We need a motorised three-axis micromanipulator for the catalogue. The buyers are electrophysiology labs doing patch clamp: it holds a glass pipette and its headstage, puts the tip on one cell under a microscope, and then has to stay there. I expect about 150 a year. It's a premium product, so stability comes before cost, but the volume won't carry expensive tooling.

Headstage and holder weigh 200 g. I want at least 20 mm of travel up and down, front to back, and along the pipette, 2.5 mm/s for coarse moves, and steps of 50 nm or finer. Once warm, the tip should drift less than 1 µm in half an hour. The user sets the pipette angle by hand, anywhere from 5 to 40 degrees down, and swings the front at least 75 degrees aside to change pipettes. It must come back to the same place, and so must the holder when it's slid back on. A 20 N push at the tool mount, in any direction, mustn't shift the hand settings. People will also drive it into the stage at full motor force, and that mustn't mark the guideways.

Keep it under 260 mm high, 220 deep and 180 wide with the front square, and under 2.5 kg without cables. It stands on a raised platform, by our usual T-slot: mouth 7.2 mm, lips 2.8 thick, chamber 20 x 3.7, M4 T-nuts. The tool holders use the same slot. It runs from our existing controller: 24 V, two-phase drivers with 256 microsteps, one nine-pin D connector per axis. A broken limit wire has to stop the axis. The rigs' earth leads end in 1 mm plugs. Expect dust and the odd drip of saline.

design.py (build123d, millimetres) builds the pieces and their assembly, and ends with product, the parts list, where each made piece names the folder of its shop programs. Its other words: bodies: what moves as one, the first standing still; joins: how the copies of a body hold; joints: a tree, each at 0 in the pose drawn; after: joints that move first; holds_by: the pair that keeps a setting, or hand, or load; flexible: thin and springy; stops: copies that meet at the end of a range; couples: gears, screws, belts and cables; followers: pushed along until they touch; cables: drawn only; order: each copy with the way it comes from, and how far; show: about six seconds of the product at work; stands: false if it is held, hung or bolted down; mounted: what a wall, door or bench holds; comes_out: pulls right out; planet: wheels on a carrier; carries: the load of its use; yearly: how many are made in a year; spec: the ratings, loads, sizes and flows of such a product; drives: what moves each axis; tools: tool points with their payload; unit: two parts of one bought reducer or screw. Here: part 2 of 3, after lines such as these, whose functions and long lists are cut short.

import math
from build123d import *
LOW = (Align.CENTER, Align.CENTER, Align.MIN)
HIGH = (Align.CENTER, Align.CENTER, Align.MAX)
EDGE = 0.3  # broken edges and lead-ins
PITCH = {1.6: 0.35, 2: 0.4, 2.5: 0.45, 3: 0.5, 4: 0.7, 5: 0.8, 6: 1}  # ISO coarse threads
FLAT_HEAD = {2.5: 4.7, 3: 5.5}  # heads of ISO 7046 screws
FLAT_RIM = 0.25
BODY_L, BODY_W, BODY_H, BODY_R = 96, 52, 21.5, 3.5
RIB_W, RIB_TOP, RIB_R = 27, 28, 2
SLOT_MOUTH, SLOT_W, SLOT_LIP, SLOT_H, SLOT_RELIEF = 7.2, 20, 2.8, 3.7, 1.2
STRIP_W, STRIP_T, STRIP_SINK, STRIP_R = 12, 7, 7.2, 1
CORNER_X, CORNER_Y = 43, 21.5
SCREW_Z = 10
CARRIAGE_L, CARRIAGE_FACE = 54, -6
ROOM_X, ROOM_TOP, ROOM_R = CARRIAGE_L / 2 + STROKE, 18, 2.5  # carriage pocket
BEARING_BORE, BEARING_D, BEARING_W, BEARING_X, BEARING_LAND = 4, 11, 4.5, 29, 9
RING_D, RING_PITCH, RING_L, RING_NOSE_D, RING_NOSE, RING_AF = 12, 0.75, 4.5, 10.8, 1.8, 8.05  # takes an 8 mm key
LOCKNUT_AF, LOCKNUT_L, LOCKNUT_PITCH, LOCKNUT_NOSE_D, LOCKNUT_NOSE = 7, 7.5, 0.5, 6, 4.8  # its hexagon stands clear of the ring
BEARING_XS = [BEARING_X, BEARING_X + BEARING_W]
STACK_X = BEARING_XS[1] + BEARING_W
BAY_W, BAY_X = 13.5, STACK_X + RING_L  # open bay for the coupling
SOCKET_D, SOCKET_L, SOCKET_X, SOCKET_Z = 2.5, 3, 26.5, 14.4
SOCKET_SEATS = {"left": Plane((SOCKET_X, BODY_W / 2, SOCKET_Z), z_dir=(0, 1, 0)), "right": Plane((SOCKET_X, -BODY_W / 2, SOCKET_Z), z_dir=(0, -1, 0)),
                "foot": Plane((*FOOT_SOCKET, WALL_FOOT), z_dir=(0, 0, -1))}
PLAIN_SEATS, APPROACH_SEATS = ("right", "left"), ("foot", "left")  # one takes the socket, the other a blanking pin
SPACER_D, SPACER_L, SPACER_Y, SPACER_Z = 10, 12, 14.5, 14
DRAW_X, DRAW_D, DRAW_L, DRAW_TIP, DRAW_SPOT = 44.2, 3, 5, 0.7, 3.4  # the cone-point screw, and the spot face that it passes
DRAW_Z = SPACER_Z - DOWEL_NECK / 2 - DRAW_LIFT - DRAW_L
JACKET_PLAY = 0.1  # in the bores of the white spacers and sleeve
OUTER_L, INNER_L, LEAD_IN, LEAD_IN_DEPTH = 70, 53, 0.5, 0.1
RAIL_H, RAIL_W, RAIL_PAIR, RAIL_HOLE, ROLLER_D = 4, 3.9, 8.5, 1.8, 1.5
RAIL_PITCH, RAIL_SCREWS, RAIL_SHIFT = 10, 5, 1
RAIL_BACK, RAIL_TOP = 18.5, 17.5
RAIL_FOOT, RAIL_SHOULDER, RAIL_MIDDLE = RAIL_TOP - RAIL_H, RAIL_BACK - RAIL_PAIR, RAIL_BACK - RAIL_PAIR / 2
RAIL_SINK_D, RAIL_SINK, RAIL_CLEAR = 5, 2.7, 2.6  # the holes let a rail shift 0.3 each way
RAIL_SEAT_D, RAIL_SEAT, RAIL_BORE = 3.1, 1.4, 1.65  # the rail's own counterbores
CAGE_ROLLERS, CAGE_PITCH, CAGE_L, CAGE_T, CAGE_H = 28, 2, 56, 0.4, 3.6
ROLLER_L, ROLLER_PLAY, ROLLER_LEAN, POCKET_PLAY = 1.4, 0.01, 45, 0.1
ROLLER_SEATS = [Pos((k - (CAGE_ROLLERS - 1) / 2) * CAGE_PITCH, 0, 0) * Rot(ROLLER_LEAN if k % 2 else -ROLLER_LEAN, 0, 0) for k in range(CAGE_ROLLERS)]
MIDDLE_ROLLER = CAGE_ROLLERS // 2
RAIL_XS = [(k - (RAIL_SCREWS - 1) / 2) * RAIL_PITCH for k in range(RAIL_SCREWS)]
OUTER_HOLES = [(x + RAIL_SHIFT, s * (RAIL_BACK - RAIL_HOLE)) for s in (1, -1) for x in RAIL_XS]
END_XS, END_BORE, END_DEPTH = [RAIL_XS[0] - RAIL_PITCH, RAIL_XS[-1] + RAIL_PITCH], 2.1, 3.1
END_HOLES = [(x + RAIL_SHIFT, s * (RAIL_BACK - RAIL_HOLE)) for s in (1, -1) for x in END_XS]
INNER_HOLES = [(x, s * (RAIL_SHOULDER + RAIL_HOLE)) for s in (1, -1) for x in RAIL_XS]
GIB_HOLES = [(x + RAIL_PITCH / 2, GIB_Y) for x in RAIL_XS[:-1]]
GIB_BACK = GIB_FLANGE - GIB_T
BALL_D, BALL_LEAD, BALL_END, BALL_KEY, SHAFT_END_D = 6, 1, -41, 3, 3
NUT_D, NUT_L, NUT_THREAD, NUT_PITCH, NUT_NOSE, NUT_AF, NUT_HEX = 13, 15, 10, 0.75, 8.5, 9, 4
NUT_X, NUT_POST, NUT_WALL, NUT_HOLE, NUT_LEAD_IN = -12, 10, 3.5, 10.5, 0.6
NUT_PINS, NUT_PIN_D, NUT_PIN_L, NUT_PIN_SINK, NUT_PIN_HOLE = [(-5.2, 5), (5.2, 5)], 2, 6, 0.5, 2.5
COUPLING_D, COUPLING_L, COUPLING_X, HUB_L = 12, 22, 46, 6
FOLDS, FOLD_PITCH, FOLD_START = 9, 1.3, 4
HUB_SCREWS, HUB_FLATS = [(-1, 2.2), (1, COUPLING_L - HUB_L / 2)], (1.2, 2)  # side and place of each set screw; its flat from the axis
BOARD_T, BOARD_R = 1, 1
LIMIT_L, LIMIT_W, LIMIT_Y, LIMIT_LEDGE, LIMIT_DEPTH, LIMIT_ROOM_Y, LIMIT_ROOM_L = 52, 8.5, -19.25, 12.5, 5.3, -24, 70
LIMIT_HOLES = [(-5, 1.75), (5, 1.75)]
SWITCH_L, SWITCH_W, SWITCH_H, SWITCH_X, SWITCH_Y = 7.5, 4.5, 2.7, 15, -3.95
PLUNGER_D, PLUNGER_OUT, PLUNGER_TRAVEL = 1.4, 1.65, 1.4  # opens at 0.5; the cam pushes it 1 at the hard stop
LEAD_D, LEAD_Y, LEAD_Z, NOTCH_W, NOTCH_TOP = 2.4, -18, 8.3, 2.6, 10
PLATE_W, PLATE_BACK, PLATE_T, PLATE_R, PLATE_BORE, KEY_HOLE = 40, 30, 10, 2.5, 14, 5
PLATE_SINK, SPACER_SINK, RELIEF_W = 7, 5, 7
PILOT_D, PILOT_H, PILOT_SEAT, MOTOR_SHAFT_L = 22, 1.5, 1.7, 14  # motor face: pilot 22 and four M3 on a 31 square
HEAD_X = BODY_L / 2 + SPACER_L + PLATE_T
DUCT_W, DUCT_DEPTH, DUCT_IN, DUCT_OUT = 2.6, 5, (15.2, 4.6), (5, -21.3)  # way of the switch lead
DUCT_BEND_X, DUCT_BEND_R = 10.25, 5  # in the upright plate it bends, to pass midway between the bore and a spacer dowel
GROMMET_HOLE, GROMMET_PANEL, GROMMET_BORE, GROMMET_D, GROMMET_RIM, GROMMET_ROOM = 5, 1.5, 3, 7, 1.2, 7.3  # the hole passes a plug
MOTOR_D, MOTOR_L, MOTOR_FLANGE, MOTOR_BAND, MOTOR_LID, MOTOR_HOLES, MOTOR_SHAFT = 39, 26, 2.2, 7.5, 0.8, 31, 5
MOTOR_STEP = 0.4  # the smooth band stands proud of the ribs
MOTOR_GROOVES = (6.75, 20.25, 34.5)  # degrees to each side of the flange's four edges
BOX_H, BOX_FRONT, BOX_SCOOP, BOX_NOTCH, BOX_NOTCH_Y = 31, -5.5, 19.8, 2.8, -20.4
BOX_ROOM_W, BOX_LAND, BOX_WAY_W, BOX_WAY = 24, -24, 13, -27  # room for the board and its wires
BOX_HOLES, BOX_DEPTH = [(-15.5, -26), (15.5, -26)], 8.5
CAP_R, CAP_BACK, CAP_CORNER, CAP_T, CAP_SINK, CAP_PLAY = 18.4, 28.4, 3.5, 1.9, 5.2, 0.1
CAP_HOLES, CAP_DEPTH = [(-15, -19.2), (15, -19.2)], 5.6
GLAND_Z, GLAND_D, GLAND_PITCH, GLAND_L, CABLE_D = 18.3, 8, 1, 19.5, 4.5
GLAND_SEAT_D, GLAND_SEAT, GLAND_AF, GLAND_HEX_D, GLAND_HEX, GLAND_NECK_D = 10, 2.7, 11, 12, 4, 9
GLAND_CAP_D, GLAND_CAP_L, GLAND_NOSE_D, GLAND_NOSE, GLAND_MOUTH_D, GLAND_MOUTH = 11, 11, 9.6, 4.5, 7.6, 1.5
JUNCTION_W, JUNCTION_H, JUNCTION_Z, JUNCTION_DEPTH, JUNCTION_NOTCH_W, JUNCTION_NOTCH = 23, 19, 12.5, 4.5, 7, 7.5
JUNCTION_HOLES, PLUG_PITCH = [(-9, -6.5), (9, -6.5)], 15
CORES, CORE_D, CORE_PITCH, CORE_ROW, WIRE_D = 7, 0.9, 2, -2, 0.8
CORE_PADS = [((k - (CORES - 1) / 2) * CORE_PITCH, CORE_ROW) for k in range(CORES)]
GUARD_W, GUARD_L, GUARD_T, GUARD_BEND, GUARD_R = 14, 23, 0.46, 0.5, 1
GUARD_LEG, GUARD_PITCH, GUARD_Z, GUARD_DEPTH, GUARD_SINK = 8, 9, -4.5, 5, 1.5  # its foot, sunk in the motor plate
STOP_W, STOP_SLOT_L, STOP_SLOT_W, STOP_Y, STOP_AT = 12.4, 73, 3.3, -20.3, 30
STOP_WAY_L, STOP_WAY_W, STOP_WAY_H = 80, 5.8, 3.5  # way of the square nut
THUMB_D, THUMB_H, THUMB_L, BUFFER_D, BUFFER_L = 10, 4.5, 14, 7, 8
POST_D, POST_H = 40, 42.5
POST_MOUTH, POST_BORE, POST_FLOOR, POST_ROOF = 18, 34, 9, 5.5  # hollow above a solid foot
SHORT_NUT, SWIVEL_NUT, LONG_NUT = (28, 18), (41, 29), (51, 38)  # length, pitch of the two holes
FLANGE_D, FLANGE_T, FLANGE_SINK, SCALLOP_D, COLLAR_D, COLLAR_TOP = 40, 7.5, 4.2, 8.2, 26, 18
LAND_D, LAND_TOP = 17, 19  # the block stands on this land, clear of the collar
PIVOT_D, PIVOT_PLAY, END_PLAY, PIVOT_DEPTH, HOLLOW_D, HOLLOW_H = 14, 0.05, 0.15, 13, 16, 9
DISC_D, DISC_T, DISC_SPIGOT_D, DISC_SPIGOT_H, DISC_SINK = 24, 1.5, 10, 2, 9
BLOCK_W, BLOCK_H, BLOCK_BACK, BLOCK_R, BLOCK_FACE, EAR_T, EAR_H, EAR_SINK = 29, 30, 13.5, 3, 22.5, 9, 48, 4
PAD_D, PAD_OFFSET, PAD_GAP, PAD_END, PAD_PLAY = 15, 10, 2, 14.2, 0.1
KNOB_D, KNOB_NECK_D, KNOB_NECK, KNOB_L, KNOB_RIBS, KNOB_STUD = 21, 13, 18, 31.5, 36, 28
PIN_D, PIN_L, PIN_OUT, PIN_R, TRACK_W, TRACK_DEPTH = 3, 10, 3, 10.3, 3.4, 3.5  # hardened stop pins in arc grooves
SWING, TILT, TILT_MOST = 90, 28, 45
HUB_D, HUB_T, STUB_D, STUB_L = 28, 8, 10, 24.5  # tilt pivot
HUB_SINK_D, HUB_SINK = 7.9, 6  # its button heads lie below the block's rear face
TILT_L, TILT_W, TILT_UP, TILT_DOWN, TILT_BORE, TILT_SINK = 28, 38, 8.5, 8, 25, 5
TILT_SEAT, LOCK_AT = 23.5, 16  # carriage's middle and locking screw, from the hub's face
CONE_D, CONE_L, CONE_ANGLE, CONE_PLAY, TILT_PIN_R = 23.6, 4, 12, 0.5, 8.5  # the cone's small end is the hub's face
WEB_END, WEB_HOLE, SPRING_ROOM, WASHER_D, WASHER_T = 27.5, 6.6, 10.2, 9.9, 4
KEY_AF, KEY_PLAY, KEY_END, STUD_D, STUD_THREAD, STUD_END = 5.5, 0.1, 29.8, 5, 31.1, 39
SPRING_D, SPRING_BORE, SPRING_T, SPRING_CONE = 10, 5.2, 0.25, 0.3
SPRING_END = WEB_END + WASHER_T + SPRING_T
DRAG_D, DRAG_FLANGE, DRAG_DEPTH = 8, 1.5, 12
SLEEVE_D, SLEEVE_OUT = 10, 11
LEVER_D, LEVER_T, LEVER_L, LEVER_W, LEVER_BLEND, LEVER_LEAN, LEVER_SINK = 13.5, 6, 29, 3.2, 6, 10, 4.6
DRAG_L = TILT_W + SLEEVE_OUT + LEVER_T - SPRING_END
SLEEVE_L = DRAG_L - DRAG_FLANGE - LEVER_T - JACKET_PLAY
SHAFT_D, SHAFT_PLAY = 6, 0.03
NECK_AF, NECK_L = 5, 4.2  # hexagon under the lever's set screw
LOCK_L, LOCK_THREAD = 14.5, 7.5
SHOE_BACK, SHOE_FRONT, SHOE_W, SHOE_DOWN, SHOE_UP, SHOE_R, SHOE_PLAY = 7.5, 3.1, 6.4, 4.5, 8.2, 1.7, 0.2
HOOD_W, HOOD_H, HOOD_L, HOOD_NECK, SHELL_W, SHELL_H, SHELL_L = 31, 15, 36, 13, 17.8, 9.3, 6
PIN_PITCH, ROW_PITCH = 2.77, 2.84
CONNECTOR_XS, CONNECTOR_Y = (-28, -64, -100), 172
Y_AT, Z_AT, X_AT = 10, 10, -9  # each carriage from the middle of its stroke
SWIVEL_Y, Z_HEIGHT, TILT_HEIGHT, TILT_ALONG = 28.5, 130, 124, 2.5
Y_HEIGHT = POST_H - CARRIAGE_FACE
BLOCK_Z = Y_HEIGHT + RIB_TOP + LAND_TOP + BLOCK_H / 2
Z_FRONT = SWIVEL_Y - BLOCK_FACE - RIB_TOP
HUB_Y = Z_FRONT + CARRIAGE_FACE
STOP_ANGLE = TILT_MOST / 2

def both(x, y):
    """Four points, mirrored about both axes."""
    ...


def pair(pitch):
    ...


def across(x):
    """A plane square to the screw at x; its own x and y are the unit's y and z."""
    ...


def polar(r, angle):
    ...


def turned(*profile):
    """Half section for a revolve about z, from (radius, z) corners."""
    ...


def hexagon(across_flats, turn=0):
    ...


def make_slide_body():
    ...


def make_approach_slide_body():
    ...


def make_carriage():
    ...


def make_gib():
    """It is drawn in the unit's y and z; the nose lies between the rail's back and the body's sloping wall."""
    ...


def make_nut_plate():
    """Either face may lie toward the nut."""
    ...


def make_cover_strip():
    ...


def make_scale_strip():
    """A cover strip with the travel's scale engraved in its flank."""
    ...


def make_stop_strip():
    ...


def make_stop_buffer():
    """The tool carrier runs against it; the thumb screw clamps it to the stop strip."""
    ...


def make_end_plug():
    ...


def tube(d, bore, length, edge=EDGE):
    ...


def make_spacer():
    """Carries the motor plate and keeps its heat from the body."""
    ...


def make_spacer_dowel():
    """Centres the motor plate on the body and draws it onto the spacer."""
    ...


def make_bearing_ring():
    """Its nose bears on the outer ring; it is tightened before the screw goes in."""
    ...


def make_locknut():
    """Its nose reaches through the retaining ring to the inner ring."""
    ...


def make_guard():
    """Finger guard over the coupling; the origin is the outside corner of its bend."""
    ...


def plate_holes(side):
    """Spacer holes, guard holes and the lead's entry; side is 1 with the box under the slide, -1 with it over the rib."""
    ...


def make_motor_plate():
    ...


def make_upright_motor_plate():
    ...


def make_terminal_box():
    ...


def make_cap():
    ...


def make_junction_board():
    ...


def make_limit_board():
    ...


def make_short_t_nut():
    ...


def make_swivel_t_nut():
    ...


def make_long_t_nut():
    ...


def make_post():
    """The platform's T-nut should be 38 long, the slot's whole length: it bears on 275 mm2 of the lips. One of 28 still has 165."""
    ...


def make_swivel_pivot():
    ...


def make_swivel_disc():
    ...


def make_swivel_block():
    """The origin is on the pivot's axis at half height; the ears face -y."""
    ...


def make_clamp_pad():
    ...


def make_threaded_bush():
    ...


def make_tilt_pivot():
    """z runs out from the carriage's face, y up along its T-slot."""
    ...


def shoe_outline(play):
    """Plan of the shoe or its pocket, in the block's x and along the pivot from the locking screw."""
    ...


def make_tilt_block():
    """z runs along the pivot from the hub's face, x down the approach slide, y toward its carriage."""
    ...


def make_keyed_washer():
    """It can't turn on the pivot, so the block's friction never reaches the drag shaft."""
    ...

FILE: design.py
def lever_outline():
    with BuildSketch() as outline:
        Circle(LEVER_D / 2)
        with Locations((0, -LEVER_L / 2)):
            Rectangle(LEVER_W, LEVER_L)
        fillet(outline.vertices().filter_by(lambda v: -LEVER_D < v.Y < -LEVER_W), LEVER_BLEND)
    return outline.sketch


def make_lever():
    with BuildPart() as lever:
        extrude(lever_outline(), amount=LEVER_T, dir=(0, 0, 1))
        Hole(SHAFT_D / 2)
        chamfer(lever.edges().group_by(Axis.Z)[0] + lever.edges().group_by(Axis.Z)[-1], EDGE)
        with Locations(Plane((LEVER_D / 2, 0, LEVER_T / 2), z_dir=(1, 0, 0))):
            Hole(4 / 2, depth=LEVER_D / 2)
            Cone(0, LEVER_SINK / 2, LEVER_SINK / 2, align=HIGH, mode=Mode.SUBTRACT)
    return lever.part


def lever_neck():
    """What is cut from a lever's seat, which ends at z = 0: the lever goes on any of six flats once its shaft is screwed home."""
    with BuildPart() as waste:
        with BuildSketch(Plane.XY.offset(-LEVER_T / 2)):
            Circle(SHAFT_D)
            add(hexagon(NECK_AF, 30), mode=Mode.SUBTRACT)
        extrude(amount=NECK_L / 2, both=True)
    return waste.part


def make_drag_shaft():
    """A long nut on the pivot's stud. Its flange draws the cone tight, so the lever carries torque only."""
    r, seat, flange, foot = DRAG_D / 2, (SHAFT_D - SHAFT_PLAY) / 2, WASHER_D / 2, -DRAG_L
    with BuildPart() as shaft:
        revolve(turned((0, foot), (flange, foot), (flange, foot + DRAG_FLANGE), (r, foot + DRAG_FLANGE), (r, -LEVER_T - EDGE), (r - EDGE, -LEVER_T),
                       (seat, -LEVER_T), (seat, -EDGE), (seat - EDGE, 0), (0, 0)), Axis.Z)
        add(lever_neck(), mode=Mode.SUBTRACT)
        with Locations(Plane((0, 0, foot), z_dir=(0, 0, -1))):
            CounterSinkHole(STUD_D / 2, STUD_D / 2 + EDGE, depth=DRAG_DEPTH, counter_sink_angle=90)
    return shaft.part


def make_lock_shaft():
    r, seat, tip = SHAFT_D / 2, (SHAFT_D - SHAFT_PLAY) / 2, -LOCK_L
    with BuildPart() as shaft:
        revolve(turned((0, tip), (r - 2 * EDGE, tip), (r, tip + 2 * EDGE), (r, tip + LOCK_THREAD), (seat, tip + LOCK_THREAD), (seat, -EDGE),
                       (seat - EDGE, 0), (0, 0)), Axis.Z)
        add(lever_neck(), mode=Mode.SUBTRACT)
    return shaft.part


def make_sleeve():
    """Covers the drag shaft and guides it in the block."""
    return tube(SLEEVE_D, DRAG_D + JACKET_PLAY, SLEEVE_L)


def make_shoe():
    """The origin is on the pivot's axis, which is z; the locking screw bears on its back, at -x."""
    with BuildPart() as shoe:
        extrude(Plane((0, SHOE_UP, 0), x_dir=(1, 0, 0), z_dir=(0, -1, 0)) * shoe_outline(0), amount=SHOE_UP + SHOE_DOWN, dir=(0, -1, 0))
        Cylinder((STUB_D - PIVOT_PLAY) / 2, 2 * SHOE_W, mode=Mode.SUBTRACT)
    return shoe.part


# ---------------------------------------------------------------- bought parts


def shank(d, top, length):
    tip = 0.12 * d
    return [(0, -length), (d / 2 - tip, -length), (d / 2, tip - length), (d / 2, top)]


def cross_recess(z, size):
    with BuildPart() as recess:
        with Locations((0, 0, z)):
            Cone(0.15 * size, size / 2, size / 2, align=HIGH)
        with BuildSketch(Plane.XY.offset(z)):
            Rectangle(size, size / 4)
            Rectangle(size / 4, size)
        extrude(amount=-size, mode=Mode.INTERSECT)
    return recess.part


def socket_screw(d, length):
    """ISO 4762."""
    head, key = {1.6: (3, 1.5), 2: (3.8, 1.5), 4: (7, 3)}[d]
    with BuildPart() as screw:
        revolve(turned(*shank(d, 0, length), (head / 2, 0), (head / 2, 0.9 * d), (head / 2 - 0.08 * d, d), (0, d)), Axis.Z)
        with BuildSketch(Plane.XY.offset(d)):
            RegularPolygon(key / 2, 6, major_radius=False)
        extrude(amount=-0.55 * d, mode=Mode.SUBTRACT)
    return screw.part


def make_button_screw():
    """ISO 7380, M4 x 8."""
    with BuildPart() as screw:
        revolve(turned(*shank(4, 0, 8), (3.8, 0), (3.8, 0.33), (3.45, 0.88), (1.55, 2.2), (0, 2.2)), Axis.Z)
        extrude(Plane.XY.offset(2.2) * hexagon(2.5), amount=-1.5, mode=Mode.SUBTRACT)
    return screw.part


def pan_screw(d, length):
    """ISO 7045."""
    head = {2: 1.6, 2.5: 2.1}[d]
    with BuildPart() as screw:
        revolve(turned(*shank(d, 0, length), (d, 0), (d, 0.35 * d), (0.6 * d, head), (0, head)), Axis.Z)
        add(cross_recess(head, d), mode=Mode.SUBTRACT)
    return screw.part


def flat_screw(d, length):
    """ISO 7046; z = 0 is the top of the head."""
    r = FLAT_HEAD[d] / 2
    with BuildPart() as screw:
        revolve(turned(*shank(d, d / 2 - r - FLAT_RIM, length), (r, -FLAT_RIM), (r, 0), (0, 0)), Axis.Z)
        add(cross_recess(0, 1.1 * d), mode=Mode.SUBTRACT)
    return screw.part


def sunk(d, sink):
    """Depth of an ISO 7046 head's top under the face, in a countersink of that diameter."""
    return (sink - FLAT_HEAD[d]) / 2 - FLAT_RIM


def make_disc_screw():
    """ISO 10642, M4 x 12."""
    with BuildPart() as screw:
        revolve(turned(*shank(4, -2.48, 12), (4.48, 0), (0, 0)), Axis.Z)
        with BuildSketch():
            RegularPolygon(1.25, 6, major_radius=False)
        extrude(amount=-1.8, mode=Mode.SUBTRACT)
    return screw.part


def set_screw(d, length):
    """ISO 4026."""
    with BuildPart() as screw:
        revolve(turned(*shank(d, 0, length), (0, 0)), Axis.Z)
        with BuildSketch():
            RegularPolygon(d / 4, 6, major_radius=False)
        extrude(amount=-0.39 * d, mode=Mode.SUBTRACT)
    return screw.part


def make_cone_screw():
    """ISO 4027."""
    r, tip = DRAW_D / 2, DRAW_TIP / 2
    with BuildPart() as screw:
        revolve(turned((0, -DRAW_L), (tip, -DRAW_L), (r, r - tip - DRAW_L), (r, 0), (0, 0)), Axis.Z)
        extrude(hexagon(DRAW_D / 2), amount=-0.4 * DRAW_D, mode=Mode.SUBTRACT)
    return screw.part


def dowel(d, length):
    """ISO 2338 or, hardened, ISO 8734."""
    with BuildPart() as pin:
        Cylinder(d / 2, length, align=LOW)
        chamfer(pin.edges().filter_by(GeomType.CIRCLE), d / 10)
    return pin.part


def make_spring_pin():
    """ISO 8752, as fitted."""
    r, wall, slit = NUT_PIN_D / 2, 0.4, 0.24
    with BuildPart() as pin:
        add(dowel(NUT_PIN_D, NUT_PIN_L))
        Hole(r - wall)
        with Locations((0, -r)):
            Box(slit, NUT_PIN_D, NUT_PIN_L, align=LOW, mode=Mode.SUBTRACT)
    return pin.part


def make_earth_socket():
    with BuildPart() as socket:
        add(dowel(SOCKET_D, SOCKET_L))
        Hole(1 / 2)
    return socket.part


def bearing_ring(outside, inside):
    with BuildPart() as ring:
        Cylinder(outside / 2, BEARING_W, align=LOW)
        Hole(inside / 2)
    return ring.part


def make_disc_spring():
    """DIN 2093, unloaded; the outer edge stands on z = 0."""
    r, bore = SPRING_D / 2, SPRING_BORE / 2
    with BuildPart() as spring:
        revolve(turned((r, 0), (r, SPRING_T), (bore, SPRING_T + SPRING_CONE), (bore, SPRING_CONE)), Axis.Z)
    return spring.part


def make_grommet():
    """The panel lies between z = 0 and its thickness."""
    with BuildPart() as grommet:
        with Locations((0, 0, -GROMMET_RIM / 2), (0, 0, GROMMET_PANEL + GROMMET_RIM / 2)):
            Cylinder(GROMMET_D / 2, GROMMET_RIM)
        fillet(grommet.edges().filter_by(GeomType.CIRCLE), 0.4 * GROMMET_RIM)
        Cylinder(GROMMET_HOLE / 2, GROMMET_PANEL, align=LOW)
        Hole(GROMMET_BORE / 2)
    return grommet.part


def guide_rail(length, hole):
    """Crossed-roller rail; it sits on z = 0 with its back on y = 0 and its V toward +y."""
    with BuildPart() as rail:
        with BuildSketch(Plane.YZ):
            Rectangle(RAIL_W, RAIL_H, align=Align.MIN)
            with Locations((RAIL_PAIR / 2, RAIL_H / 2)):
                Rectangle(ROLLER_D, ROLLER_D, rotation=45, mode=Mode.SUBTRACT)
        extrude(amount=length / 2, both=True)
        with Locations(*[(x, RAIL_HOLE, RAIL_H) for x in RAIL_XS]):
            CounterBoreHole(hole / 2, RAIL_SEAT_D / 2, RAIL_SEAT)
    return rail.part


def make_outer_rail():
    """Its end screws keep the cage in."""
    with BuildPart() as rail:
        add(guide_rail(OUTER_L, 2))
        with Locations(*[(x, RAIL_HOLE) for x in END_XS]):
            Hole(END_BORE / 2)
        with Locations(*[Plane((x, RAIL_W - 1.6, RAIL_H / 2), z_dir=(x, 0, 0)) for x, _ in pair(OUTER_L)]):
            Cylinder(1.5, 1.3, align=LOW)
    return rail.part


def make_inner_rail():
    """Its V opens at both ends, where the rollers run in."""
    with BuildPart() as rail:
        add(guide_rail(INNER_L, RAIL_BORE))
        for side in (1, -1):
            for back, size in ((LEAD_IN, ROLLER_D), (0, ROLLER_D + 2 * LEAD_IN_DEPTH)):
                with BuildSketch(across(side * (INNER_L / 2 - back))):
                    with Locations((RAIL_PAIR / 2, RAIL_H / 2)):
                        Rectangle(size, size, rotation=45)
            loft(mode=Mode.SUBTRACT)
    return rail.part


def make_roller():
    with BuildPart() as roller:
        Cylinder((ROLLER_D - ROLLER_PLAY) / 2, ROLLER_L)
    return roller.part


def make_roller_cage():
    # The middle roller turns in its pocket. The others turn as it does, and are drawn as part of the cage
    with BuildPart() as cage:
        Box(CAGE_L, CAGE_T, CAGE_H)
        with Locations(*ROLLER_SEATS[:MIDDLE_ROLLER], *ROLLER_SEATS[MIDDLE_ROLLER + 1:]):
            add(make_roller())
        with Locations(ROLLER_SEATS[MIDDLE_ROLLER]):
            Cylinder((ROLLER_D + POCKET_PLAY) / 2, ROLLER_L + POCKET_PLAY, mode=Mode.SUBTRACT)
    return cage.part


def make_ball_screw():
    """z is the unit's x; a key in its far end holds it while the locknut is tightened."""
    r, journal, end, tip = BALL_D / 2, BEARING_BORE / 2, SHAFT_END_D / 2, COUPLING_X + HUB_L
    with BuildPart() as screw:
        revolve(turned((0, BALL_END), (r - EDGE, BALL_END), (r, BALL_END + EDGE), (r, BEARING_X - EDGE), (r - EDGE, BEARING_X), (journal, BEARING_X),
                       (journal, STACK_X + LOCKNUT_L), (end, STACK_X + LOCKNUT_L), (end, tip - EDGE), (end - EDGE, tip), (0, tip)), Axis.Z)
        extrude(Plane.XY.offset(BALL_END) * hexagon(BALL_KEY), amount=BALL_KEY, mode=Mode.SUBTRACT)
        with Locations((0, -end, COUPLING_X + HUB_L / 2)):  # flat for the set screw
            Box(SHAFT_END_D, 0.6, HUB_L, mode=Mode.SUBTRACT)
    return screw.part


def make_ball_nut():
    """Preloaded nut with a threaded nose and a hexagon tail; z = 0 is the shoulder."""
    with BuildPart() as nut:
        Cylinder(NUT_D / 2, NUT_L - NUT_HEX, align=HIGH)
        chamfer(nut.edges().filter_by(GeomType.CIRCLE), EDGE)
        Cylinder(NUT_THREAD / 2, NUT_NOSE, align=LOW)
        chamfer(nut.edges().group_by(Axis.Z)[-1], NUT_LEAD_IN)
        extrude(Plane.XY.offset(-NUT_L) * hexagon(NUT_AF), amount=NUT_HEX)
        Hole(BALL_D / 2)
    return nut.part


def make_coupling():
    r = COUPLING_D / 2
    with BuildPart() as coupling:
        Cylinder(r, COUPLING_L, align=LOW)
        with BuildSketch(Plane.XZ):  # folds of the bellows
            with Locations(*[(r, FOLD_START + (k + 0.5) * FOLD_PITCH) for k in range(FOLDS)]):
                SlotOverall(3, 0.45 * FOLD_PITCH)
        revolve(axis=Axis.Z, mode=Mode.SUBTRACT)
        revolve(turned((0, 0), (SHAFT_END_D / 2, 0), (SHAFT_END_D / 2, HUB_L), (r - 1.8, HUB_L), (r - 1.8, COUPLING_L - HUB_L),
                       (MOTOR_SHAFT / 2, COUPLING_L - HUB_L),
                       (MOTOR_SHAFT / 2, COUPLING_L), (0, COUPLING_L)), Axis.Z, mode=Mode.SUBTRACT)
        with Locations(*[Plane((0, s * r, z), z_dir=(0, s, 0)) for s, z in HUB_SCREWS]):
            Hole(3 / 2, depth=r)
    return coupling.part


def make_motor_shell():
    r = MOTOR_D / 2
    with BuildPart() as shell:
        with BuildSketch():
            RectangleRounded(MOTOR_D, MOTOR_D, 2)
            with Locations(*both(MOTOR_HOLES / 2, MOTOR_HOLES / 2)):
                Circle(3 / 2, mode=Mode.SUBTRACT)
        extrude(amount=MOTOR_FLANGE)
        Cylinder(r - 0.1, MOTOR_BAND, align=LOW)
        Cylinder(r - 0.1 - MOTOR_STEP, MOTOR_L, align=LOW)
        Cylinder(PILOT_D / 2 - 0.02, PILOT_H, align=HIGH)
        with BuildSketch(Plane.XY.offset(MOTOR_BAND)):
            for angle in [s * a for a in MOTOR_GROOVES for s in (1, -1)]:
                with PolarLocations(r, 4, start_angle=angle):
                    Rectangle(4, 2.5)
        extrude(amount=MOTOR_L, mode=Mode.SUBTRACT)
        Hole(MOTOR_SHAFT / 2 + 0.02)
    return shell.part


def make_motor_lid():
    """Steel rear plate with its four slotted screws."""
    with BuildPart() as lid:
        with Locations((0, 0, MOTOR_L)):
            Cylinder(MOTOR_D / 2, MOTOR_LID, align=LOW)
        with BuildSketch(Plane.XY.offset(MOTOR_L + MOTOR_LID)):
            with PolarLocations(MOTOR_D / 2 - 3, 4, start_angle=45):
                Circle(2.7)
        extrude(amount=2)
        fillet(lid.edges().group_by(Axis.Z)[-1], 1.4)
        with BuildSketch(Plane.XY.offset(MOTOR_L + MOTOR_LID + 1)):
            with PolarLocations(MOTOR_D / 2 - 3, 4, start_angle=45):
                Rectangle(6, 0.8)
        extrude(amount=1, mode=Mode.SUBTRACT)
    return lid.part


def make_motor_shaft():
    out = MOTOR_SHAFT_L
    with BuildPart() as shaft:
        with Locations((0, 0, -out)):
            Cylinder(MOTOR_SHAFT / 2, out + MOTOR_L - 1, align=LOW)
        chamfer(shaft.edges().group_by(Axis.Z)[0], EDGE)
        with Locations((0, MOTOR_SHAFT / 2, -out)):  # flat for the set screw
            Box(MOTOR_SHAFT, 1, out - PILOT_H, align=LOW, mode=Mode.SUBTRACT)
    return shaft.part


def make_gland():
    """z = 0 seats on the box. A plain cap with a tapered nose closes the collet on the cable."""
    wall, cap, nose, foot = PLATE_BACK + BOX_WAY, GLAND_CAP_D / 2, GLAND_NOSE_D / 2, GLAND_L - GLAND_CAP_L
    with BuildPart() as gland:
        extrude(Plane.XY.offset(GLAND_SEAT) * hexagon(GLAND_AF), amount=GLAND_HEX)
        Cylinder(GLAND_HEX_D / 2, GLAND_L, align=LOW, mode=Mode.INTERSECT)
        Cylinder(GLAND_D / 2, wall, align=HIGH)
        Cylinder(GLAND_SEAT_D / 2, GLAND_SEAT, align=LOW)
        Cylinder(GLAND_NECK_D / 2, foot, align=LOW)
        revolve(turned((0, foot), (cap, foot), (cap, GLAND_L - GLAND_NOSE), (nose, GLAND_L), (0, GLAND_L)), Axis.Z)
        fillet(gland.edges().group_by(Axis.Z)[-1], EDGE)
        with Locations((0, 0, GLAND_L)):
            CounterBoreHole(CABLE_D / 2, GLAND_MOUTH_D / 2, GLAND_MOUTH)
    return gland.part


def make_switch_case():
    """Side-push microswitch for a board; its plunger comes out of the face y = 0."""
    with BuildPart() as case:
        with Locations((0, SWITCH_W / 2)):
            Box(SWITCH_L, SWITCH_W, SWITCH_H, align=LOW)
        with Locations(Plane((0, 0, SWITCH_H / 2), z_dir=(0, -1, 0))):
            Hole(PLUNGER_D / 2 + 0.02, depth=2 + PLUNGER_TRAVEL)
    return case.part


def make_switch_plunger():
    with BuildPart() as plunger:
        with Locations(Plane((0, 2, SWITCH_H / 2), z_dir=(0, -1, 0))):
            Cylinder(PLUNGER_D / 2, 2 + PLUNGER_OUT, align=LOW)
        fillet(plunger.edges().group_by(Axis.Y)[0], 0.45 * PLUNGER_D)
    return plunger.part


def make_knob():
    """Ribbed knob with an M5 stud; z = 0 is its shoulder."""
    r, neck, rim = KNOB_D / 2, KNOB_NECK_D / 2, KNOB_NECK + 2.5
    with BuildPart() as knob:
        revolve(turned(*shank(5, 0, KNOB_STUD), (neck, 0), (neck, KNOB_NECK), (r - 1, rim - 0.8), (r, rim), (r, KNOB_L - 1.5),
                       (r - 1.5, KNOB_L), (r - 2.5, KNOB_L), (0, KNOB_L - 1)), Axis.Z)
        with BuildSketch(Plane.XY.offset(KNOB_NECK)):
            with PolarLocations(r, KNOB_RIBS):
                Rectangle(1.2, 0.9)
        extrude(amount=KNOB_L, mode=Mode.SUBTRACT)
    return knob.part


def make_thumb_screw():
    with BuildPart() as screw:
        revolve(turned(*shank(3, 0, THUMB_L), (2.75, 0), (2.75, 3), (0, 3)), Axis.Z)
    return screw.part


def make_thumb_cap():
    with BuildPart() as cap:
        Cylinder(THUMB_D / 2, THUMB_H, align=LOW)
        chamfer(cap.edges().filter_by(GeomType.CIRCLE), EDGE)
        Cylinder(2.75, 3, align=LOW, mode=Mode.SUBTRACT)
        with BuildSketch():
            with PolarLocations(THUMB_D / 2, 40):
                Rectangle(0.35, 0.35, rotation=45)
        extrude(amount=THUMB_H, mode=Mode.SUBTRACT)
    return cap.part


def make_square_nut():
    """DIN 562, M3; z = 0 is its upper face."""
    with BuildPart() as nut:
        Box(5.5, 5.5, 1.8, align=HIGH)
        Hole(3 / 2)
    return nut.part


def make_connector():
    """Plug in its shielded hood; the cable enters at the origin and the pins point to -y."""
    with BuildPart() as plug:
        with BuildSketch() as plan:
            half = [(HOOD_NECK / 2, 0), (HOOD_W / 2, -HOOD_L / 2), (HOOD_W / 2, -HOOD_L)]
            Polygon(*[(-x, y) for x, y in half], *reversed(half), align=None)
            fillet(plan.vertices(), 1.5)
        extrude(amount=HOOD_H / 2, both=True)
        with BuildSketch(Plane.XZ.offset(HOOD_L)) as rim:
            Trapezoid(SHELL_W + 1, SHELL_H, 80)
            fillet(rim.vertices(), 2.5)
            offset(amount=-0.45, mode=Mode.SUBTRACT)
            for count, side in ((5, -1), (4, 1)):
                with Locations((0, side * ROW_PITCH / 2)), GridLocations(PIN_PITCH, 0, count, 1):
                    Circle(1 / 2)
        extrude(amount=SHELL_L)
        with Locations(Plane((0, 0, 0), z_dir=(0, 1, 0))):
            Hole(CABLE_D / 2, depth=HOOD_L - SHELL_L)
    return plug.part


# ---------------------------------------------------------------- where the pieces stand

FLIP = Rot(180, 0, 0)
UNIT_Y = Location(Plane((0, 0, Y_HEIGHT), x_dir=(0, 1, 0), z_dir=(0, 0, 1)))

UNIT_Z = Location(Plane((0, Z_FRONT, Z_HEIGHT), x_dir=(0, 0, 1), z_dir=(0, 1, 0)))
HUB = Location(Plane((0, HUB_Y, TILT_HEIGHT), x_dir=(1, 0, 0), z_dir=(0, -1, 0)))
TILTED = HUB * Pos(0, 0, HUB_T) * Rot(0, 0, -TILT)
UNIT_X = TILTED * Location(Plane((TILT_ALONG, TILT_UP - CARRIAGE_FACE, TILT_SEAT), x_dir=(-1, 0, 0), z_dir=(0, 1, 0)))
UNITS = [UNIT_Y, UNIT_Z, UNIT_X]
OFFSETS = [Y_AT, Z_AT, X_AT]
CARRIAGES = [unit * Pos(at, 0, 0) for unit, at in zip(UNITS, OFFSETS)]
CAGES = [unit * Pos((RAIL_SHIFT + at) / 2, side * RAIL_MIDDLE, RAIL_FOOT + RAIL_H / 2) for unit, at in zip(UNITS, OFFSETS) for side in (1, -1)]
ROLLERS = [cage * ROLLER_SEATS[MIDDLE_ROLLER] for cage in CAGES]
SPINDLES = [unit * Location(Plane((0, 0, SCREW_Z), x_dir=(0, 1, 0), z_dir=(1, 0, 0))) for unit in UNITS]
HEADS = [spindle * Pos(0, 0, HEAD_X) * Rot(0, 0, turn) for spindle, turn in zip(SPINDLES, (0, 180, 0))]
LIMITS = [unit * Pos(0, LIMIT_Y, LIMIT_LEDGE) * FLIP for unit in UNITS]
SWITCHES = [board * Pos(x, SWITCH_Y, BOARD_T) for board in LIMITS for x, _ in pair(2 * SWITCH_X)]
JUNCTIONS = [head * Location(Plane((0, BOX_LAND, JUNCTION_Z), x_dir=(-1, 0, 0), z_dir=(0, 1, 0))) for head in HEADS]
GLANDS = [head * Pos(0, -PLATE_BACK, GLAND_Z) * Rot(90, 0, 0) for head in HEADS]
BOX_SIDES, SCALE_TURNS = [1, -1, 1], [180, 0, 180]
EARTH_SEATS, BLANK_SEATS = zip(PLAIN_SEATS, reversed(PLAIN_SEATS), APPROACH_SEATS)
PIVOT = Pos(0, SWIVEL_Y, Y_HEIGHT + RIB_TOP)
BLOCK = Pos(0, SWIVEL_Y, BLOCK_Z)
COTTER = BLOCK * Pos(0, -PAD_OFFSET, 0)
KNOB = COTTER * Rot(0, 90, 0) * Pos(0, 0, PAD_END)
LOCK = TILTED * Location(Plane((0, 0, LOCK_AT), x_dir=(0, 0, -1), z_dir=(-1, 0, 0)))
DRAG_END = HUB * Pos(0, 0, HUB_T + SPRING_END + DRAG_L) * Rot(0, 0, LEVER_LEAN)
LOCK_END = LOCK * Pos(0, 0, SHOE_BACK + LOCK_L)
LEVERS = [DRAG_END * Pos(0, 0, -LEVER_T), LOCK_END * FLIP]
# The disc spring is drawn unloaded, about the gap in which it is pressed flat
DISC = HUB * Pos(0, 0, HUB_T + WEB_END + WASHER_T - SPRING_CONE / 2)
THUMB = UNIT_X * Pos(STOP_AT, STOP_Y, RIB_TOP + BUFFER_L)
CONNECTORS = [Pos(x, CONNECTOR_Y, HOOD_H / 2) for x in CONNECTOR_XS]


def in_seat(unit, seat):
    """Place of the earth socket or a blank."""
    return unit * Location(SOCKET_SEATS[seat]) * Pos(0, 0, -SOCKET_L)


if __name__ == "__main__":
    body, carriage, strip, plug, spacer = make_slide_body(), make_carriage(), make_cover_strip(), make_end_plug(), make_spacer()
    ring, locknut, guard, plate, box, cap = make_bearing_ring(), make_locknut(), make_guard(), make_motor_plate(), make_terminal_box(), make_cap()
    junction, limit, short_nut, lever = make_junction_board(), make_limit_board(), make_short_t_nut(), make_lever()
    outer_rail, inner_rail, cage, roller = make_outer_rail(), make_inner_rail(), make_roller_cage(), make_roller()
    ball_screw, ball_nut, coupling, gland = make_ball_screw(), make_ball_nut(), make_coupling(), make_gland()
    inner_ring, outer_ring, grommet = bearing_ring(6.4, BEARING_BORE), bearing_ring(BEARING_D, 6.8), make_grommet()
    gib, nut_plate, nut_pin, scale_strip = make_gib(), make_nut_plate(), make_spring_pin(), make_scale_strip()
    spacer_dowel, cone_screw, button_screw = make_spacer_dowel(), make_cone_screw(), make_button_screw()
    shell, lid, shaft = make_motor_shell(), make_motor_lid(), make_motor_shaft()
    case, plunger, socket, blank, pin = make_switch_case(), make_switch_plunger(), make_earth_socket(), dowel(SOCKET_D, SOCKET_L), dowel(PIN_D, PIN_L)
    m16x6, m2x4, m2x5, m25x4 = socket_screw(1.6, 6), pan_screw(2, 4), pan_screw(2, 5), pan_screw(2.5, 4)
    m2x8, m25x6, m3x12, m3x16 = socket_screw(2, 8), flat_screw(2.5, 6), flat_screw(3, 12), flat_screw(3, 16)
    m4x10, m4x12, m4x18 = (socket_screw(4, length) for length in (10, 12, 18))
    m3_set, m4_set, connector = set_screw(3, 4), set_screw(4, 4), make_connector()
    assembly = Compound(children=[
        Pos(0, Y_AT, 0) * make_post(),  # Post-1
        *[unit * body for unit in (UNIT_Y, UNIT_Z)],  # Slide body
        UNIT_X * make_approach_slide_body(),  # Approach slide body-1
        *[CARRIAGES[i] * carriage for i in (0, 2)],  # Carriage
        CARRIAGES[1] * carriage,  # Red carriage-1
        *[unit * Pos(RAIL_SHIFT, 0, 0) * Rot(0, 0, turn) * Pos(0, RAIL_BACK, RAIL_TOP) * FLIP * outer_rail for unit in UNITS for turn in (0, 180)],  # Outer rail
        *[place * Rot(0, 0, turn) * Pos(0, RAIL_SHOULDER, RAIL_FOOT) * inner_rail for place in CARRIAGES for turn in (0, 180)],  # Inner rail
        *[place * cage for place in CAGES],  # Roller cage
        *[place * roller for place in ROLLERS],  # Roller
        *[unit * Pos(x, y, BODY_H - RAIL_SINK) * m2x5 for unit in UNITS for x, y in OUTER_HOLES],  # Outer rail screw
        *[place * Pos(x, y, RAIL_TOP - RAIL_SEAT) * m16x6 for place in CARRIAGES for x, y in INNER_HOLES],  # Inner rail screw
        *[unit * Pos(x, y, RAIL_FOOT) * FLIP * m16x6 for unit in UNITS for x, y in END_HOLES],  # Rail end screw
        *[unit * Pos(RAIL_SHIFT, 0, 0) * gib for unit in UNITS],  # Gib
        *[unit * Pos(x + RAIL_SHIFT, y, GIB_BACK) * FLIP * m2x8 for unit in UNITS for x, y in GIB_HOLES],  # Preload screw
        *[spindle * ball_screw for spindle in SPINDLES],  # Ball screw
        *[spindle * Pos(0, 0, at + NUT_X) * ball_nut for spindle, at in zip(SPINDLES, OFFSETS)],  # Ball nut
        *[spindle * Pos(0, 0, at + NUT_X + NUT_WALL) * nut_plate for spindle, at in zip(SPINDLES, OFFSETS)],  # Nut plate
        *[spindle * Pos(x, y, at + NUT_X + NUT_PIN_SINK) * nut_pin for spindle, at in zip(SPINDLES, OFFSETS) for x, y in NUT_PINS],  # Nut plate pin
        *[spindle * Pos(0, 0, x) * inner_ring for spindle in SPINDLES for x in BEARING_XS],  # Bearing inner ring
        *[spindle * Pos(0, 0, x) * outer_ring for spindle in SPINDLES for x in BEARING_XS],  # Bearing outer ring
        *[spindle * Pos(0, 0, STACK_X) * ring for spindle in SPINDLES],  # Retaining ring
        *[spindle * Pos(0, 0, STACK_X) * locknut for spindle in SPINDLES],  # Locknut
        *[spindle * Pos(0, 0, COUPLING_X) * coupling for spindle in SPINDLES],  # Coupling
        *[spindle * Pos(0, s * (flat + 4), COUPLING_X + z) * Rot(-90 * s, 0, 0) * m3_set for spindle in SPINDLES for (s, z), flat in zip(HUB_SCREWS, HUB_FLATS)],  # Coupling screw
        *[spindle * Pos(y, SPACER_Z - SCREW_Z, BODY_L / 2) * spacer for spindle in SPINDLES for y, _ in pair(2 * SPACER_Y)],  # Spacer
        *[spindle * Pos(y, SPACER_Z - SCREW_Z, BODY_L / 2) * spacer_dowel for spindle in SPINDLES for y, _ in pair(2 * SPACER_Y)],  # Spacer dowel
        *[unit * Pos(DRAW_X, y, DRAW_Z) * FLIP * cone_screw for unit in UNITS for y, _ in pair(2 * SPACER_Y)],  # Spacer screw
        *[HEADS[i] * plate for i in (0, 2)],  # Motor plate
        HEADS[1] * make_upright_motor_plate(),  # Upright motor plate-1
        *[head * Pos(*plate_holes(side)[2], -PLATE_T) * grommet for head, side in zip(HEADS, BOX_SIDES)],  # Grommet
        *[unit * Pos(HEAD_X - PLATE_T + GUARD_SINK, 0, 0) * guard for unit in UNITS],  # Guard
        *[unit * Pos(HEAD_X - PLATE_T + GUARD_SINK - GUARD_T, y, GUARD_Z) * Rot(0, -90, 0) * m2x4 for unit in UNITS for y, _ in pair(GUARD_PITCH)],  # Guard screw
        *[head * shell for head in HEADS],  # Motor
        *[head * lid for head in HEADS],  # Motor lid
        *[spindle * Pos(0, 0, HEAD_X) * shaft for spindle in SPINDLES],  # Motor shaft
        *[head * Pos(x, y, sunk(3, PLATE_SINK) - PLATE_T) * FLIP * m3x12 for head in HEADS for x, y in both(MOTOR_HOLES / 2, MOTOR_HOLES / 2)],  # Motor screw
        *[head * box for head in HEADS],  # Terminal box
        *[head * Pos(x, y, sunk(3, PLATE_SINK) - PLATE_T) * FLIP * m3x16 for head in HEADS for x, y in BOX_HOLES],  # Box screw
        *[place * junction for place in JUNCTIONS],  # Junction board
        *[place * Pos(x, y, BOARD_T) * m25x4 for place in JUNCTIONS for x, y in JUNCTION_HOLES],  # Junction screw
        *[place * gland for place in GLANDS],  # Gland
        *[head * Pos(0, 0, BOX_H - CAP_T) * cap for head in HEADS],  # Cap
        *[head * Pos(x, y, BOX_H - sunk(2.5, CAP_SINK)) * m25x6 for head in HEADS for x, y in CAP_HOLES],  # Cap screw
        *[place * limit for place in LIMITS],  # Limit board
        *[place * Pos(x, y, BOARD_T) * m2x5 for place in LIMITS for x, y in LIMIT_HOLES],  # Limit screw
        *[place * case for place in SWITCHES],  # Limit switch
        *[place * plunger for place in SWITCHES],  # Switch plunger
        *[unit * Rot(0, 0, turn + 180) * strip for unit, turn in zip(UNITS, SCALE_TURNS)],  # Cover strip
        *[unit * Rot(0, 0, turn) * scale_strip for unit, turn in zip(UNITS, SCALE_TURNS)],  # Scale strip
        *[unit * Pos(x, y, sunk(3, STRIP_SINK)) * FLIP * m3x12 for unit in UNITS for x, y in both(CORNER_X, CORNER_Y)],  # Strip screw
        *[in_seat(unit, seat) * socket for unit, seat in zip(UNITS, EARTH_SEATS)],  # Earth socket
        *[in_seat(unit, seat) * blank for unit, seat in zip(UNITS, BLANK_SEATS)],  # Blanking pin
        SPINDLES[0] * Pos(0, 0, -BODY_L / 2) * FLIP * plug,  # Green plug-1
        SPINDLES[1] * Pos(0, 0, -BODY_L / 2) * FLIP * plug,  # Red plug-1
        SPINDLES[2] * Pos(0, 0, -BODY_L / 2) * FLIP * plug,  # Yellow plug-1
        CARRIAGES[0] * Pos(0, 0, CARRIAGE_FACE + SLOT_LIP) * FLIP * short_nut,  # Short T-nut-1
        UNIT_Z * Pos(TILT_HEIGHT - Z_HEIGHT, 0, CARRIAGE_FACE + SLOT_LIP) * FLIP * short_nut,  # Short T-nut-2
        UNIT_X * Pos(TILT_ALONG, 0, CARRIAGE_FACE + SLOT_LIP) * FLIP * short_nut,  # Short T-nut-3
        UNIT_Y * Pos(SWIVEL_Y, 0, RIB_TOP - SLOT_LIP) * make_swivel_t_nut(),  # Swivel T-nut-1
        UNIT_Z * Pos(BLOCK_Z - Z_HEIGHT, 0, RIB_TOP - SLOT_LIP) * make_long_t_nut(),  # Long T-nut-1
        *[Pos(0, Y_AT + y, POST_H - POST_ROOF) * FLIP * m4x12 for y, _ in pair(SHORT_NUT[1])],  # Post screw
        PIVOT * make_swivel_pivot(),  # Swivel pivot-1
        *[PIVOT * Pos(0, y, FLANGE_T - FLANGE_SINK) * m4x10 for y, _ in pair(SWIVEL_NUT[1])],  # Flange screw
        PIVOT * Pos(*polar(PIN_R, -SWING / 2), LAND_TOP + PIN_OUT - PIN_L) * pin,  # Stop pin-1
        BLOCK * make_swivel_block(),  # Swivel block-1
        *[BLOCK * Pos(0, EAR_T - BLOCK_FACE - EAR_SINK, z) * Rot(-90, 0, 0) * m4x12 for z, _ in pair(LONG_NUT[1])],  # Ear screw
        BLOCK * Pos(0, 0, BLOCK_H / 2 + END_PLAY) * make_swivel_disc(),  # Swivel disc-1
        BLOCK * Pos(0, 0, BLOCK_H / 2 + END_PLAY + DISC_T - 0.02) * make_disc_screw(),  # Disc screw-1
        COTTER * Rot(0, 90, 0) * make_clamp_pad(),  # Clamp pad-1
        COTTER * Rot(0, -90, 0) * make_threaded_bush(),  # Threaded bush-1
        KNOB * make_knob(),  # Knob-1
        HUB * make_tilt_pivot(),  # Tilt pivot-1
        *[HUB * Pos(0, y, HUB_T - HUB_SINK) * button_screw for y, _ in pair(SHORT_NUT[1])],  # Hub screw
        HUB * Pos(*polar(TILT_PIN_R, -STOP_ANGLE), HUB_T + PIN_OUT - PIN_L) * pin,  # Stop pin-2
        TILTED * make_tilt_block(),  # Tilt block-1
        *[TILTED * Pos(x, TILT_SINK - TILT_DOWN, TILT_SEAT) * Rot(90, 0, 0) * m4x18 for x, _ in pair(SHORT_NUT[1])],  # Tilt screw
        HUB * Pos(0, 0, HUB_T + WEB_END) * make_keyed_washer(),  # Keyed washer-1
        DISC * make_disc_spring(),  # Disc spring-1
        DRAG_END * Pos(0, 0, DRAG_FLANGE - DRAG_L) * make_sleeve(),  # Sleeve-1
        DRAG_END * make_drag_shaft(),  # Drag shaft-1
        TILTED * Pos(0, 0, LOCK_AT) * make_shoe(),  # Shoe-1
        LOCK_END * make_lock_shaft(),  # Lock shaft-1
        *[place * lever for place in LEVERS],  # Lever
        *[place * Pos(NECK_AF / 2 + 4, 0, LEVER_T / 2) * Rot(0, 90, 0) * m4_set for place in LEVERS],  # Lever screw
        UNIT_X * Pos(0, 0, BODY_H) * Rot(0, 0, 180) * make_stop_strip(),  # Stop strip-1
        *[UNIT_X * Pos(x, -CORNER_Y, RIB_TOP - sunk(3, STRIP_SINK)) * m3x12 for x, _ in pair(2 * CORNER_X)],  # Stop screw
        UNIT_X * Pos(STOP_AT, STOP_Y, BODY_H + STOP_WAY_H) * make_square_nut(),  # Square nut-1
        THUMB * Pos(0, 0, -BUFFER_L) * make_stop_buffer(),  # Stop buffer-1
        THUMB * make_thumb_screw(),  # Thumb screw-1
        THUMB * make_thumb_cap(),  # Thumb cap-1
        *[place * connector for place in CONNECTORS],  # Connector
    ])

# ---------------------------------------------------------------- product

AXES = ["y", "z", "x"]
BODY_NAMES = ["Slide body-1", "Slide body-2", "Approach slide body-1"]
CARRIAGE_NAMES = ["Carriage-1", "Red carriage-1", "Carriage-2"]
PLATE_NAMES = ["Motor plate-1", "Upright motor plate-1", "Motor plate-2"]
PLUG_NAMES = ["Green plug-1", "Red plug-1", "Yellow plug-1"]
HOUSINGS = ["y slide", "swivel", "x slide"]  # the body that carries each unit's motor
BASES, TRAVEL_WAYS = ["frame", "swivel", "tilt"], [1, 1, -1]  # the body that each axis stands on, and its way along the unit's x
HOUSING_WAYS = [1, -1, -1]  # the way that each housing then moves past its carriage
ALUMINIUM, STAINLESS, BRASS, ACETAL = "aluminium 6061-T6", "stainless steel 303", "brass C360", "acetal (POM)"
BLACK, RED, PALE = "#17171c anodised aluminium", "#b3201c anodised aluminium", "#d6ceb4 anodised aluminium"
MOTOR = "disc-magnet stepper motor 39 x 26, 100 steps, 0.06 N m, 2 phases 0.5 A 13 ohm"
GUIDE = "crossed-roller slide guide, size 1, high capacity, rails 70 and 53 long, overrunning cage of 28 rollers, 240 N static a roller"
BEARING = "angular-contact ball bearing 4 x 11 x 4.5, one of a matched preloaded pair, 0.7 kN axial"
BALL_SCREW = "ground ball screw 6 x 1 with preloaded nut, 0.6 kN"
SWITCH = "side-push microswitch 7.5 x 4.5 x 2.7, normally closed, 1.4 travel, 0.1 A 30 V"
THUMB_SCREW = "knurled thumb screw M3 x 14 with cap 10"


def point(place, x=0, y=0, z=0):
    return [round(v, 3) for v in (place * Pos(x, y, z)).position]


def way(place, x=0, y=0, z=0):
    return [round(v, 5) for v in ((place * Pos(x, y, z)).position - place.position).normalized()]


def of(i, name, count=1):
    """The copies of a piece that belong to unit i."""
    return [f"{name}-{i * count + k + 1}" for k in range(count)]


def one(i, name):
    return f"{name}-{i + 1}"


def thread(male, d, start, end, pitch=None):
    return {"male": male, "d": d, "pitch": pitch or PITCH[d], "from": list(start), "to": list(end)}


def made(folder, material, finish, **more):
    return {"folder": folder, "material": material, "finish": finish, **more}


def bought(name, material, finish, grams, *threads):
    return {"bought": name, "material": material, "finish": finish, "grams": grams, **({"threads": list(threads)} if threads else {})}


def countersunk(d, length, finish="stainless steel"):
    neck = d / 2 - FLAT_HEAD[d] / 2 - FLAT_RIM
    return bought(f"ISO 7046 countersunk screw M{d}x{length}, cross recess", "stainless steel 304", finish, round(0.007 * d * d * length, 2),
                  thread(True, d, (0, 0, neck), (0, 0, -length)))


def housing(i):
    counts = {"Outer rail": 2, "Outer rail screw": 10, "Rail end screw": 4, "Gib": 1, "Preload screw": 4, "Bearing outer ring": 2,
              "Retaining ring": 1, "Spacer": 2, "Spacer dowel": 2, "Spacer screw": 2, "Grommet": 1, "Guard": 1, "Guard screw": 2, "Motor": 1, "Motor lid": 1,
              "Motor screw": 4, "Terminal box": 1, "Box screw": 2, "Junction board": 1, "Junction screw": 2, "Gland": 1, "Cap": 1, "Cap screw": 2,
              "Limit board": 1, "Limit screw": 2, "Limit switch": 2, "Cover strip": 1, "Scale strip": 1, "Strip screw": 4, "Earth socket": 1,
              "Blanking pin": 1}
    return [BODY_NAMES[i], PLATE_NAMES[i], PLUG_NAMES[i], *(copy for name, count in counts.items() for copy in of(i, name, count))]


def runner(i):
    return [CARRIAGE_NAMES[i], one(i, "Ball nut"), one(i, "Nut plate"), one(i, "Short T-nut"), *of(i, "Inner rail", 2),
            *of(i, "Inner rail screw", 10), *of(i, "Nut plate pin", 2)]


def rotor(i):
    return [one(i, "Ball screw"), one(i, "Locknut"), one(i, "Coupling"), one(i, "Motor shaft"), *of(i, "Bearing inner ring", 2),
            *of(i, "Coupling screw", 2)]


def put(copies, direction=None, travel=40):
    step = {"put": [copies] if isinstance(copies, str) else copies}
    return {**step, "from": direction, "travel": travel} if direction else step


def unit_steps(i):
    """Builds one slide unit on the bench. Ball nut, ring, locknut, preload screws, set screws and spacer screws get thread locker.
    The motor head is finished apart, where a driver reaches its screws, and goes on with its dowels pointing up."""
    unit, head, name = UNITS[i], HEADS[i], AXES[i]
    up, down, motor, far = way(unit, z=1), way(unit, z=-1), way(unit, x=1), way(unit, x=-1)
    bearings = [put(list(rings), motor) for rings in zip(of(i, "Bearing inner ring", 2), of(i, "Bearing outer ring", 2))]
    cages, rails, rail_screws = list(zip(of(i, "Roller cage", 2), of(i, "Roller", 2))), of(i, "Outer rail", 2), of(i, "Outer rail screw", 10)
    end_screws = of(i, "Rail end screw", 4)
    seated = [(one(i, "Earth socket"), EARTH_SEATS[i]), (one(i, "Blanking pin"), BLANK_SEATS[i])]

    def sidle(*copies):
        """Down into the pocket, and then sideways until the rollers lie in their V."""
        return {"put": list(copies), "path": [[0.8 * v for v in way(unit, y=1)], [40 * v for v in down]]}

    return [
        {"group": f"{name} runner", "steps": [put(CARRIAGE_NAMES[i]), put(of(i, "Inner rail", 2), up, 15), put(of(i, "Inner rail screw", 10), up, 15),
                                              put(one(i, "Nut plate"), up, 20), put(of(i, "Nut plate pin", 2), far, 25)]},
        {"group": f"{name} limits", "steps": [put(one(i, "Limit board")),
                                              *(put(list(switch), down, 10)
                                                for switch in zip(of(i, "Limit switch", 2), of(i, "Switch plunger", 2)))]},
        {"group": f"{name} box", "steps": [put(one(i, "Terminal box")), put(one(i, "Gland"), way(head, y=-1), 15),
                                           put(one(i, "Junction board"), way(head, y=1)),
                                           put(of(i, "Junction screw", 2), way(head, y=1))]},
        {"group": f"{name} head", "steps": [
            put(PLATE_NAMES[i]), put(of(i, "Spacer dowel", 2), motor), put(one(i, "Grommet"), far, 10),
            put([one(i, "Motor"), one(i, "Motor lid"), one(i, "Motor shaft")], motor), put(of(i, "Motor screw", 4), far),
            put(f"@{name} box", way(head, y=-1)), put(of(i, "Box screw", 2), far), put(one(i, "Cap"), motor, 10), put(of(i, "Cap screw", 2), motor, 15),
            put(one(i, "Guard"), far, 30), put(of(i, "Guard screw", 2), far), put(of(i, "Spacer", 2), far, 25)]},
        {"group": f"{name} unit", "steps": [
            put(BODY_NAMES[i]),
            *(put(copy, way(in_seat(unit, seat), z=1), 10) for copy, seat in seated),
            *bearings, put(one(i, "Retaining ring"), motor),
            put(rails[1], down), put(rail_screws[5:], up, 20), put(end_screws[2:], down),
            sidle(*cages[1]), sidle(f"@{name} runner"), sidle(*cages[0]), sidle(rails[0]),
            put(rail_screws[:5], up, 20), put(end_screws[:2], down), put(one(i, "Gib"), down), put(of(i, "Preload screw", 4), down),
            put(f"@{name} limits", down), put(of(i, "Limit screw", 2), down),
            put([one(i, "Ball screw"), one(i, "Ball nut")], far, 110), put(one(i, "Locknut"), motor),
            put(one(i, "Coupling"), motor), put(of(i, "Coupling screw", 2)[0], down),
            put(f"@{name} head", motor), put(of(i, "Spacer screw", 2), down), put(of(i, "Coupling screw", 2)[1], up),
            put([one(i, "Cover strip"), one(i, "Scale strip")], down, 20), put(of(i, "Strip screw", 4), down, 20), put(PLUG_NAMES[i], far, 15),
            put(one(i, "Short T-nut"), far, 90)]}]


def along(body, place, *stations):
    """Cable stations, each a point and a direction in the frame of place."""
    return [[body, point(place, *at), way(place, *heading)] for at, heading in stations]


def inner_leads(i):
    """The switch lead, the motor lead and the cable's cores of one unit. The finished switch lead passes the plate before the grommet
    is snapped round it; its sleeve ends there, and three wires go on. Both leads are plugged in from above while the cap is off,
    and the switch lead into the limit board before the cover strips go on."""
    side, body, head = BOX_SIDES[i], HOUSINGS[i], HEADS[i]
    entry, out = plate_holes(side)[2], (-side * DUCT_OUT[0], DUCT_OUT[1])
    sleeve_end, floor = GROMMET_PANEL + GROMMET_RIM - PLATE_T, DUCT_W / 2 - DUCT_DEPTH
    face, mouth, plug_x = BOX_LAND + BOARD_T, JUNCTION_Z + JUNCTION_H / 2, PLUG_PITCH / 2
    plug_y, up, down = face + 1.5, (0, 0, 1), (0, 0, -1)
    sleeve = along(body, UNITS[i], ((LIMIT_L / 2, LIMIT_Y + 0.5, LIMIT_LEDGE - BOARD_T - 1.5), (1, 0, 0)),
                   ((ROOM_X, LEAD_Y, LEAD_Z), (1, 0, 0)), ((BODY_L / 2, LEAD_Y, LEAD_Z), (1, 0, 0)))
    sleeve += along(body, head, ((*entry, -PLATE_T), up), ((*entry, sleeve_end), up))
    if side > 0:
        duct_way = [((-13.4, -7.6, floor), (1, -1.6, 0)), ((-6.8, -18.3, floor), (1, -1.6, 0)), ((*out, 0), up)]
    else:
        bend = Vector(DUCT_BEND_X, entry[1], floor)
        run = Vector(*out, floor) - bend
        duct_way = [((11.7, 3.9, floor), (-1, -0.6, 0)), *((bend + share * run, run.normalized()) for share in (0.2, 0.55, 0.87)),
                    ((*out, 0), up), ((0, out[1], 7), (-1, 0, 0.7))]
    wire_way = [((*entry, sleeve_end), up), *duct_way, ((-6, -20.4, 12), (-0.5, 0.3, 1)), ((-10.4, -17.9, mouth + 2), up),
                ((-9, -19.7, mouth + 4.6), (0.8, -1, 0)), ((-plug_x, plug_y, mouth + 2), down), ((-plug_x, plug_y, mouth), down)]
    wires = [along(body, head * Pos(0.7 * k, 0.2 * k, 0.6 * k), *wire_way) for k in (-1, 0, 1)]
    motor_lead = along(body, head, ((4, -14.5, MOTOR_L + MOTOR_LID + 1), (1, -2, 0)), ((plug_x, plug_y, mouth + 1.5), down), ((plug_x, plug_y, mouth), down))
    cores = []
    for x, y in CORE_PADS:
        fan = Vector(x, y + JUNCTION_Z - GLAND_Z).normalized()
        root = Vector(0, GLAND_Z - JUNCTION_Z, BOX_WAY - BOX_LAND) + fan
        cores.append(along(body, JUNCTIONS[i], (root, up), (root + 3.2 * fan + (0, 0, 4.6), fan), ((x, y, BOARD_T + CORE_D / 2), fan)))
    return [{"d": LEAD_D, "finish": "black plastic", "through": sleeve}, {"d": 1.2, "finish": "red plastic", "through": motor_lead},
            *({"d": WIRE_D, "finish": "black plastic", "through": wire} for wire in wires),
            *({"d": CORE_D, "finish": "white plastic", "through": core} for core in cores)]


def main_cable(i, *stations):
    """From the terminal box out through the gland, down to the bench and on to the controller."""
    start = along(HOUSINGS[i], GLANDS[i], ((0, 0, -PLATE_BACK - BOX_WAY), (0, 0, 1)), ((0, 0, GLAND_L - 1), (0, 0, 1)))
    return {"d": CABLE_D, "finish": "#c9c6bc plastic", "through": start + [list(s) for s in stations]}


def hank(k):
    """The spare length of one cable, lying on the bench in two figures of eight, and its end in the plug."""
    stations = []
    for layer in (2 * k, 2 * k + 1):
        size, spread = 0.65 + 0.08 * layer, 2.5 * layer - 6
        for x, y, rise, heading in HANK:
            stations.append(("frame", [WAIST[0] + size * x + spread, WAIST[1] + size * y + spread, BENCH + rise * layer], [*heading, 0]))
    tail = along("frame", CONNECTORS[k], ((0, 10, 0), (0, -1, 0)), ((0, -HOOD_L / 2, 0), (0, -1, 0)))
    return [*stations, ("frame", [-5, WAIST[1] - 28 + 5 * k, HOOD_H], [-1, 0, 0]), *tail]


BENCH, WAIST = CABLE_D / 2, (25, 250)  # a cable lying on the bench; the middle of the hank
HANK = [(0, 0, 4.5, (-0.3, 1)), (-30, 92, 3, (-0.9, 1)), (-108, 62, 3, (-0.2, -1)), (-70, -5, 2.5, (1, -0.4)),  # place, rise a layer, heading
        (0, 0, 5, (1, 0)), (125, -30, 2.5, (0.6, -1)), (105, -140, 2.5, (-1, -0.3)), (35, -95, 2.5, (-0.4, 1))]
TAPE_Y = SWIVEL_Y + BLOCK_BACK + CABLE_D / 2 + 0.3

RING_THREAD = thread(False, RING_D, (BAY_X, 0, SCREW_Z), (STACK_X + RING_NOSE, 0, SCREW_Z), RING_PITCH)
STOP_RANGE = [s * (STOP_SLOT_L - 3) / 2 - STOP_AT for s in (-1, 1)]

product = {
    "name": "Three-axis motorised micromanipulator",
    "yearly": 150,
    "pieces": {
        "Post": made("post", STAINLESS, "stainless steel"),
        "Slide body": made("slide_body", ALUMINIUM, BLACK, threads=[RING_THREAD]),
        "Approach slide body": made("approach_slide_body", ALUMINIUM, BLACK, threads=[RING_THREAD]),
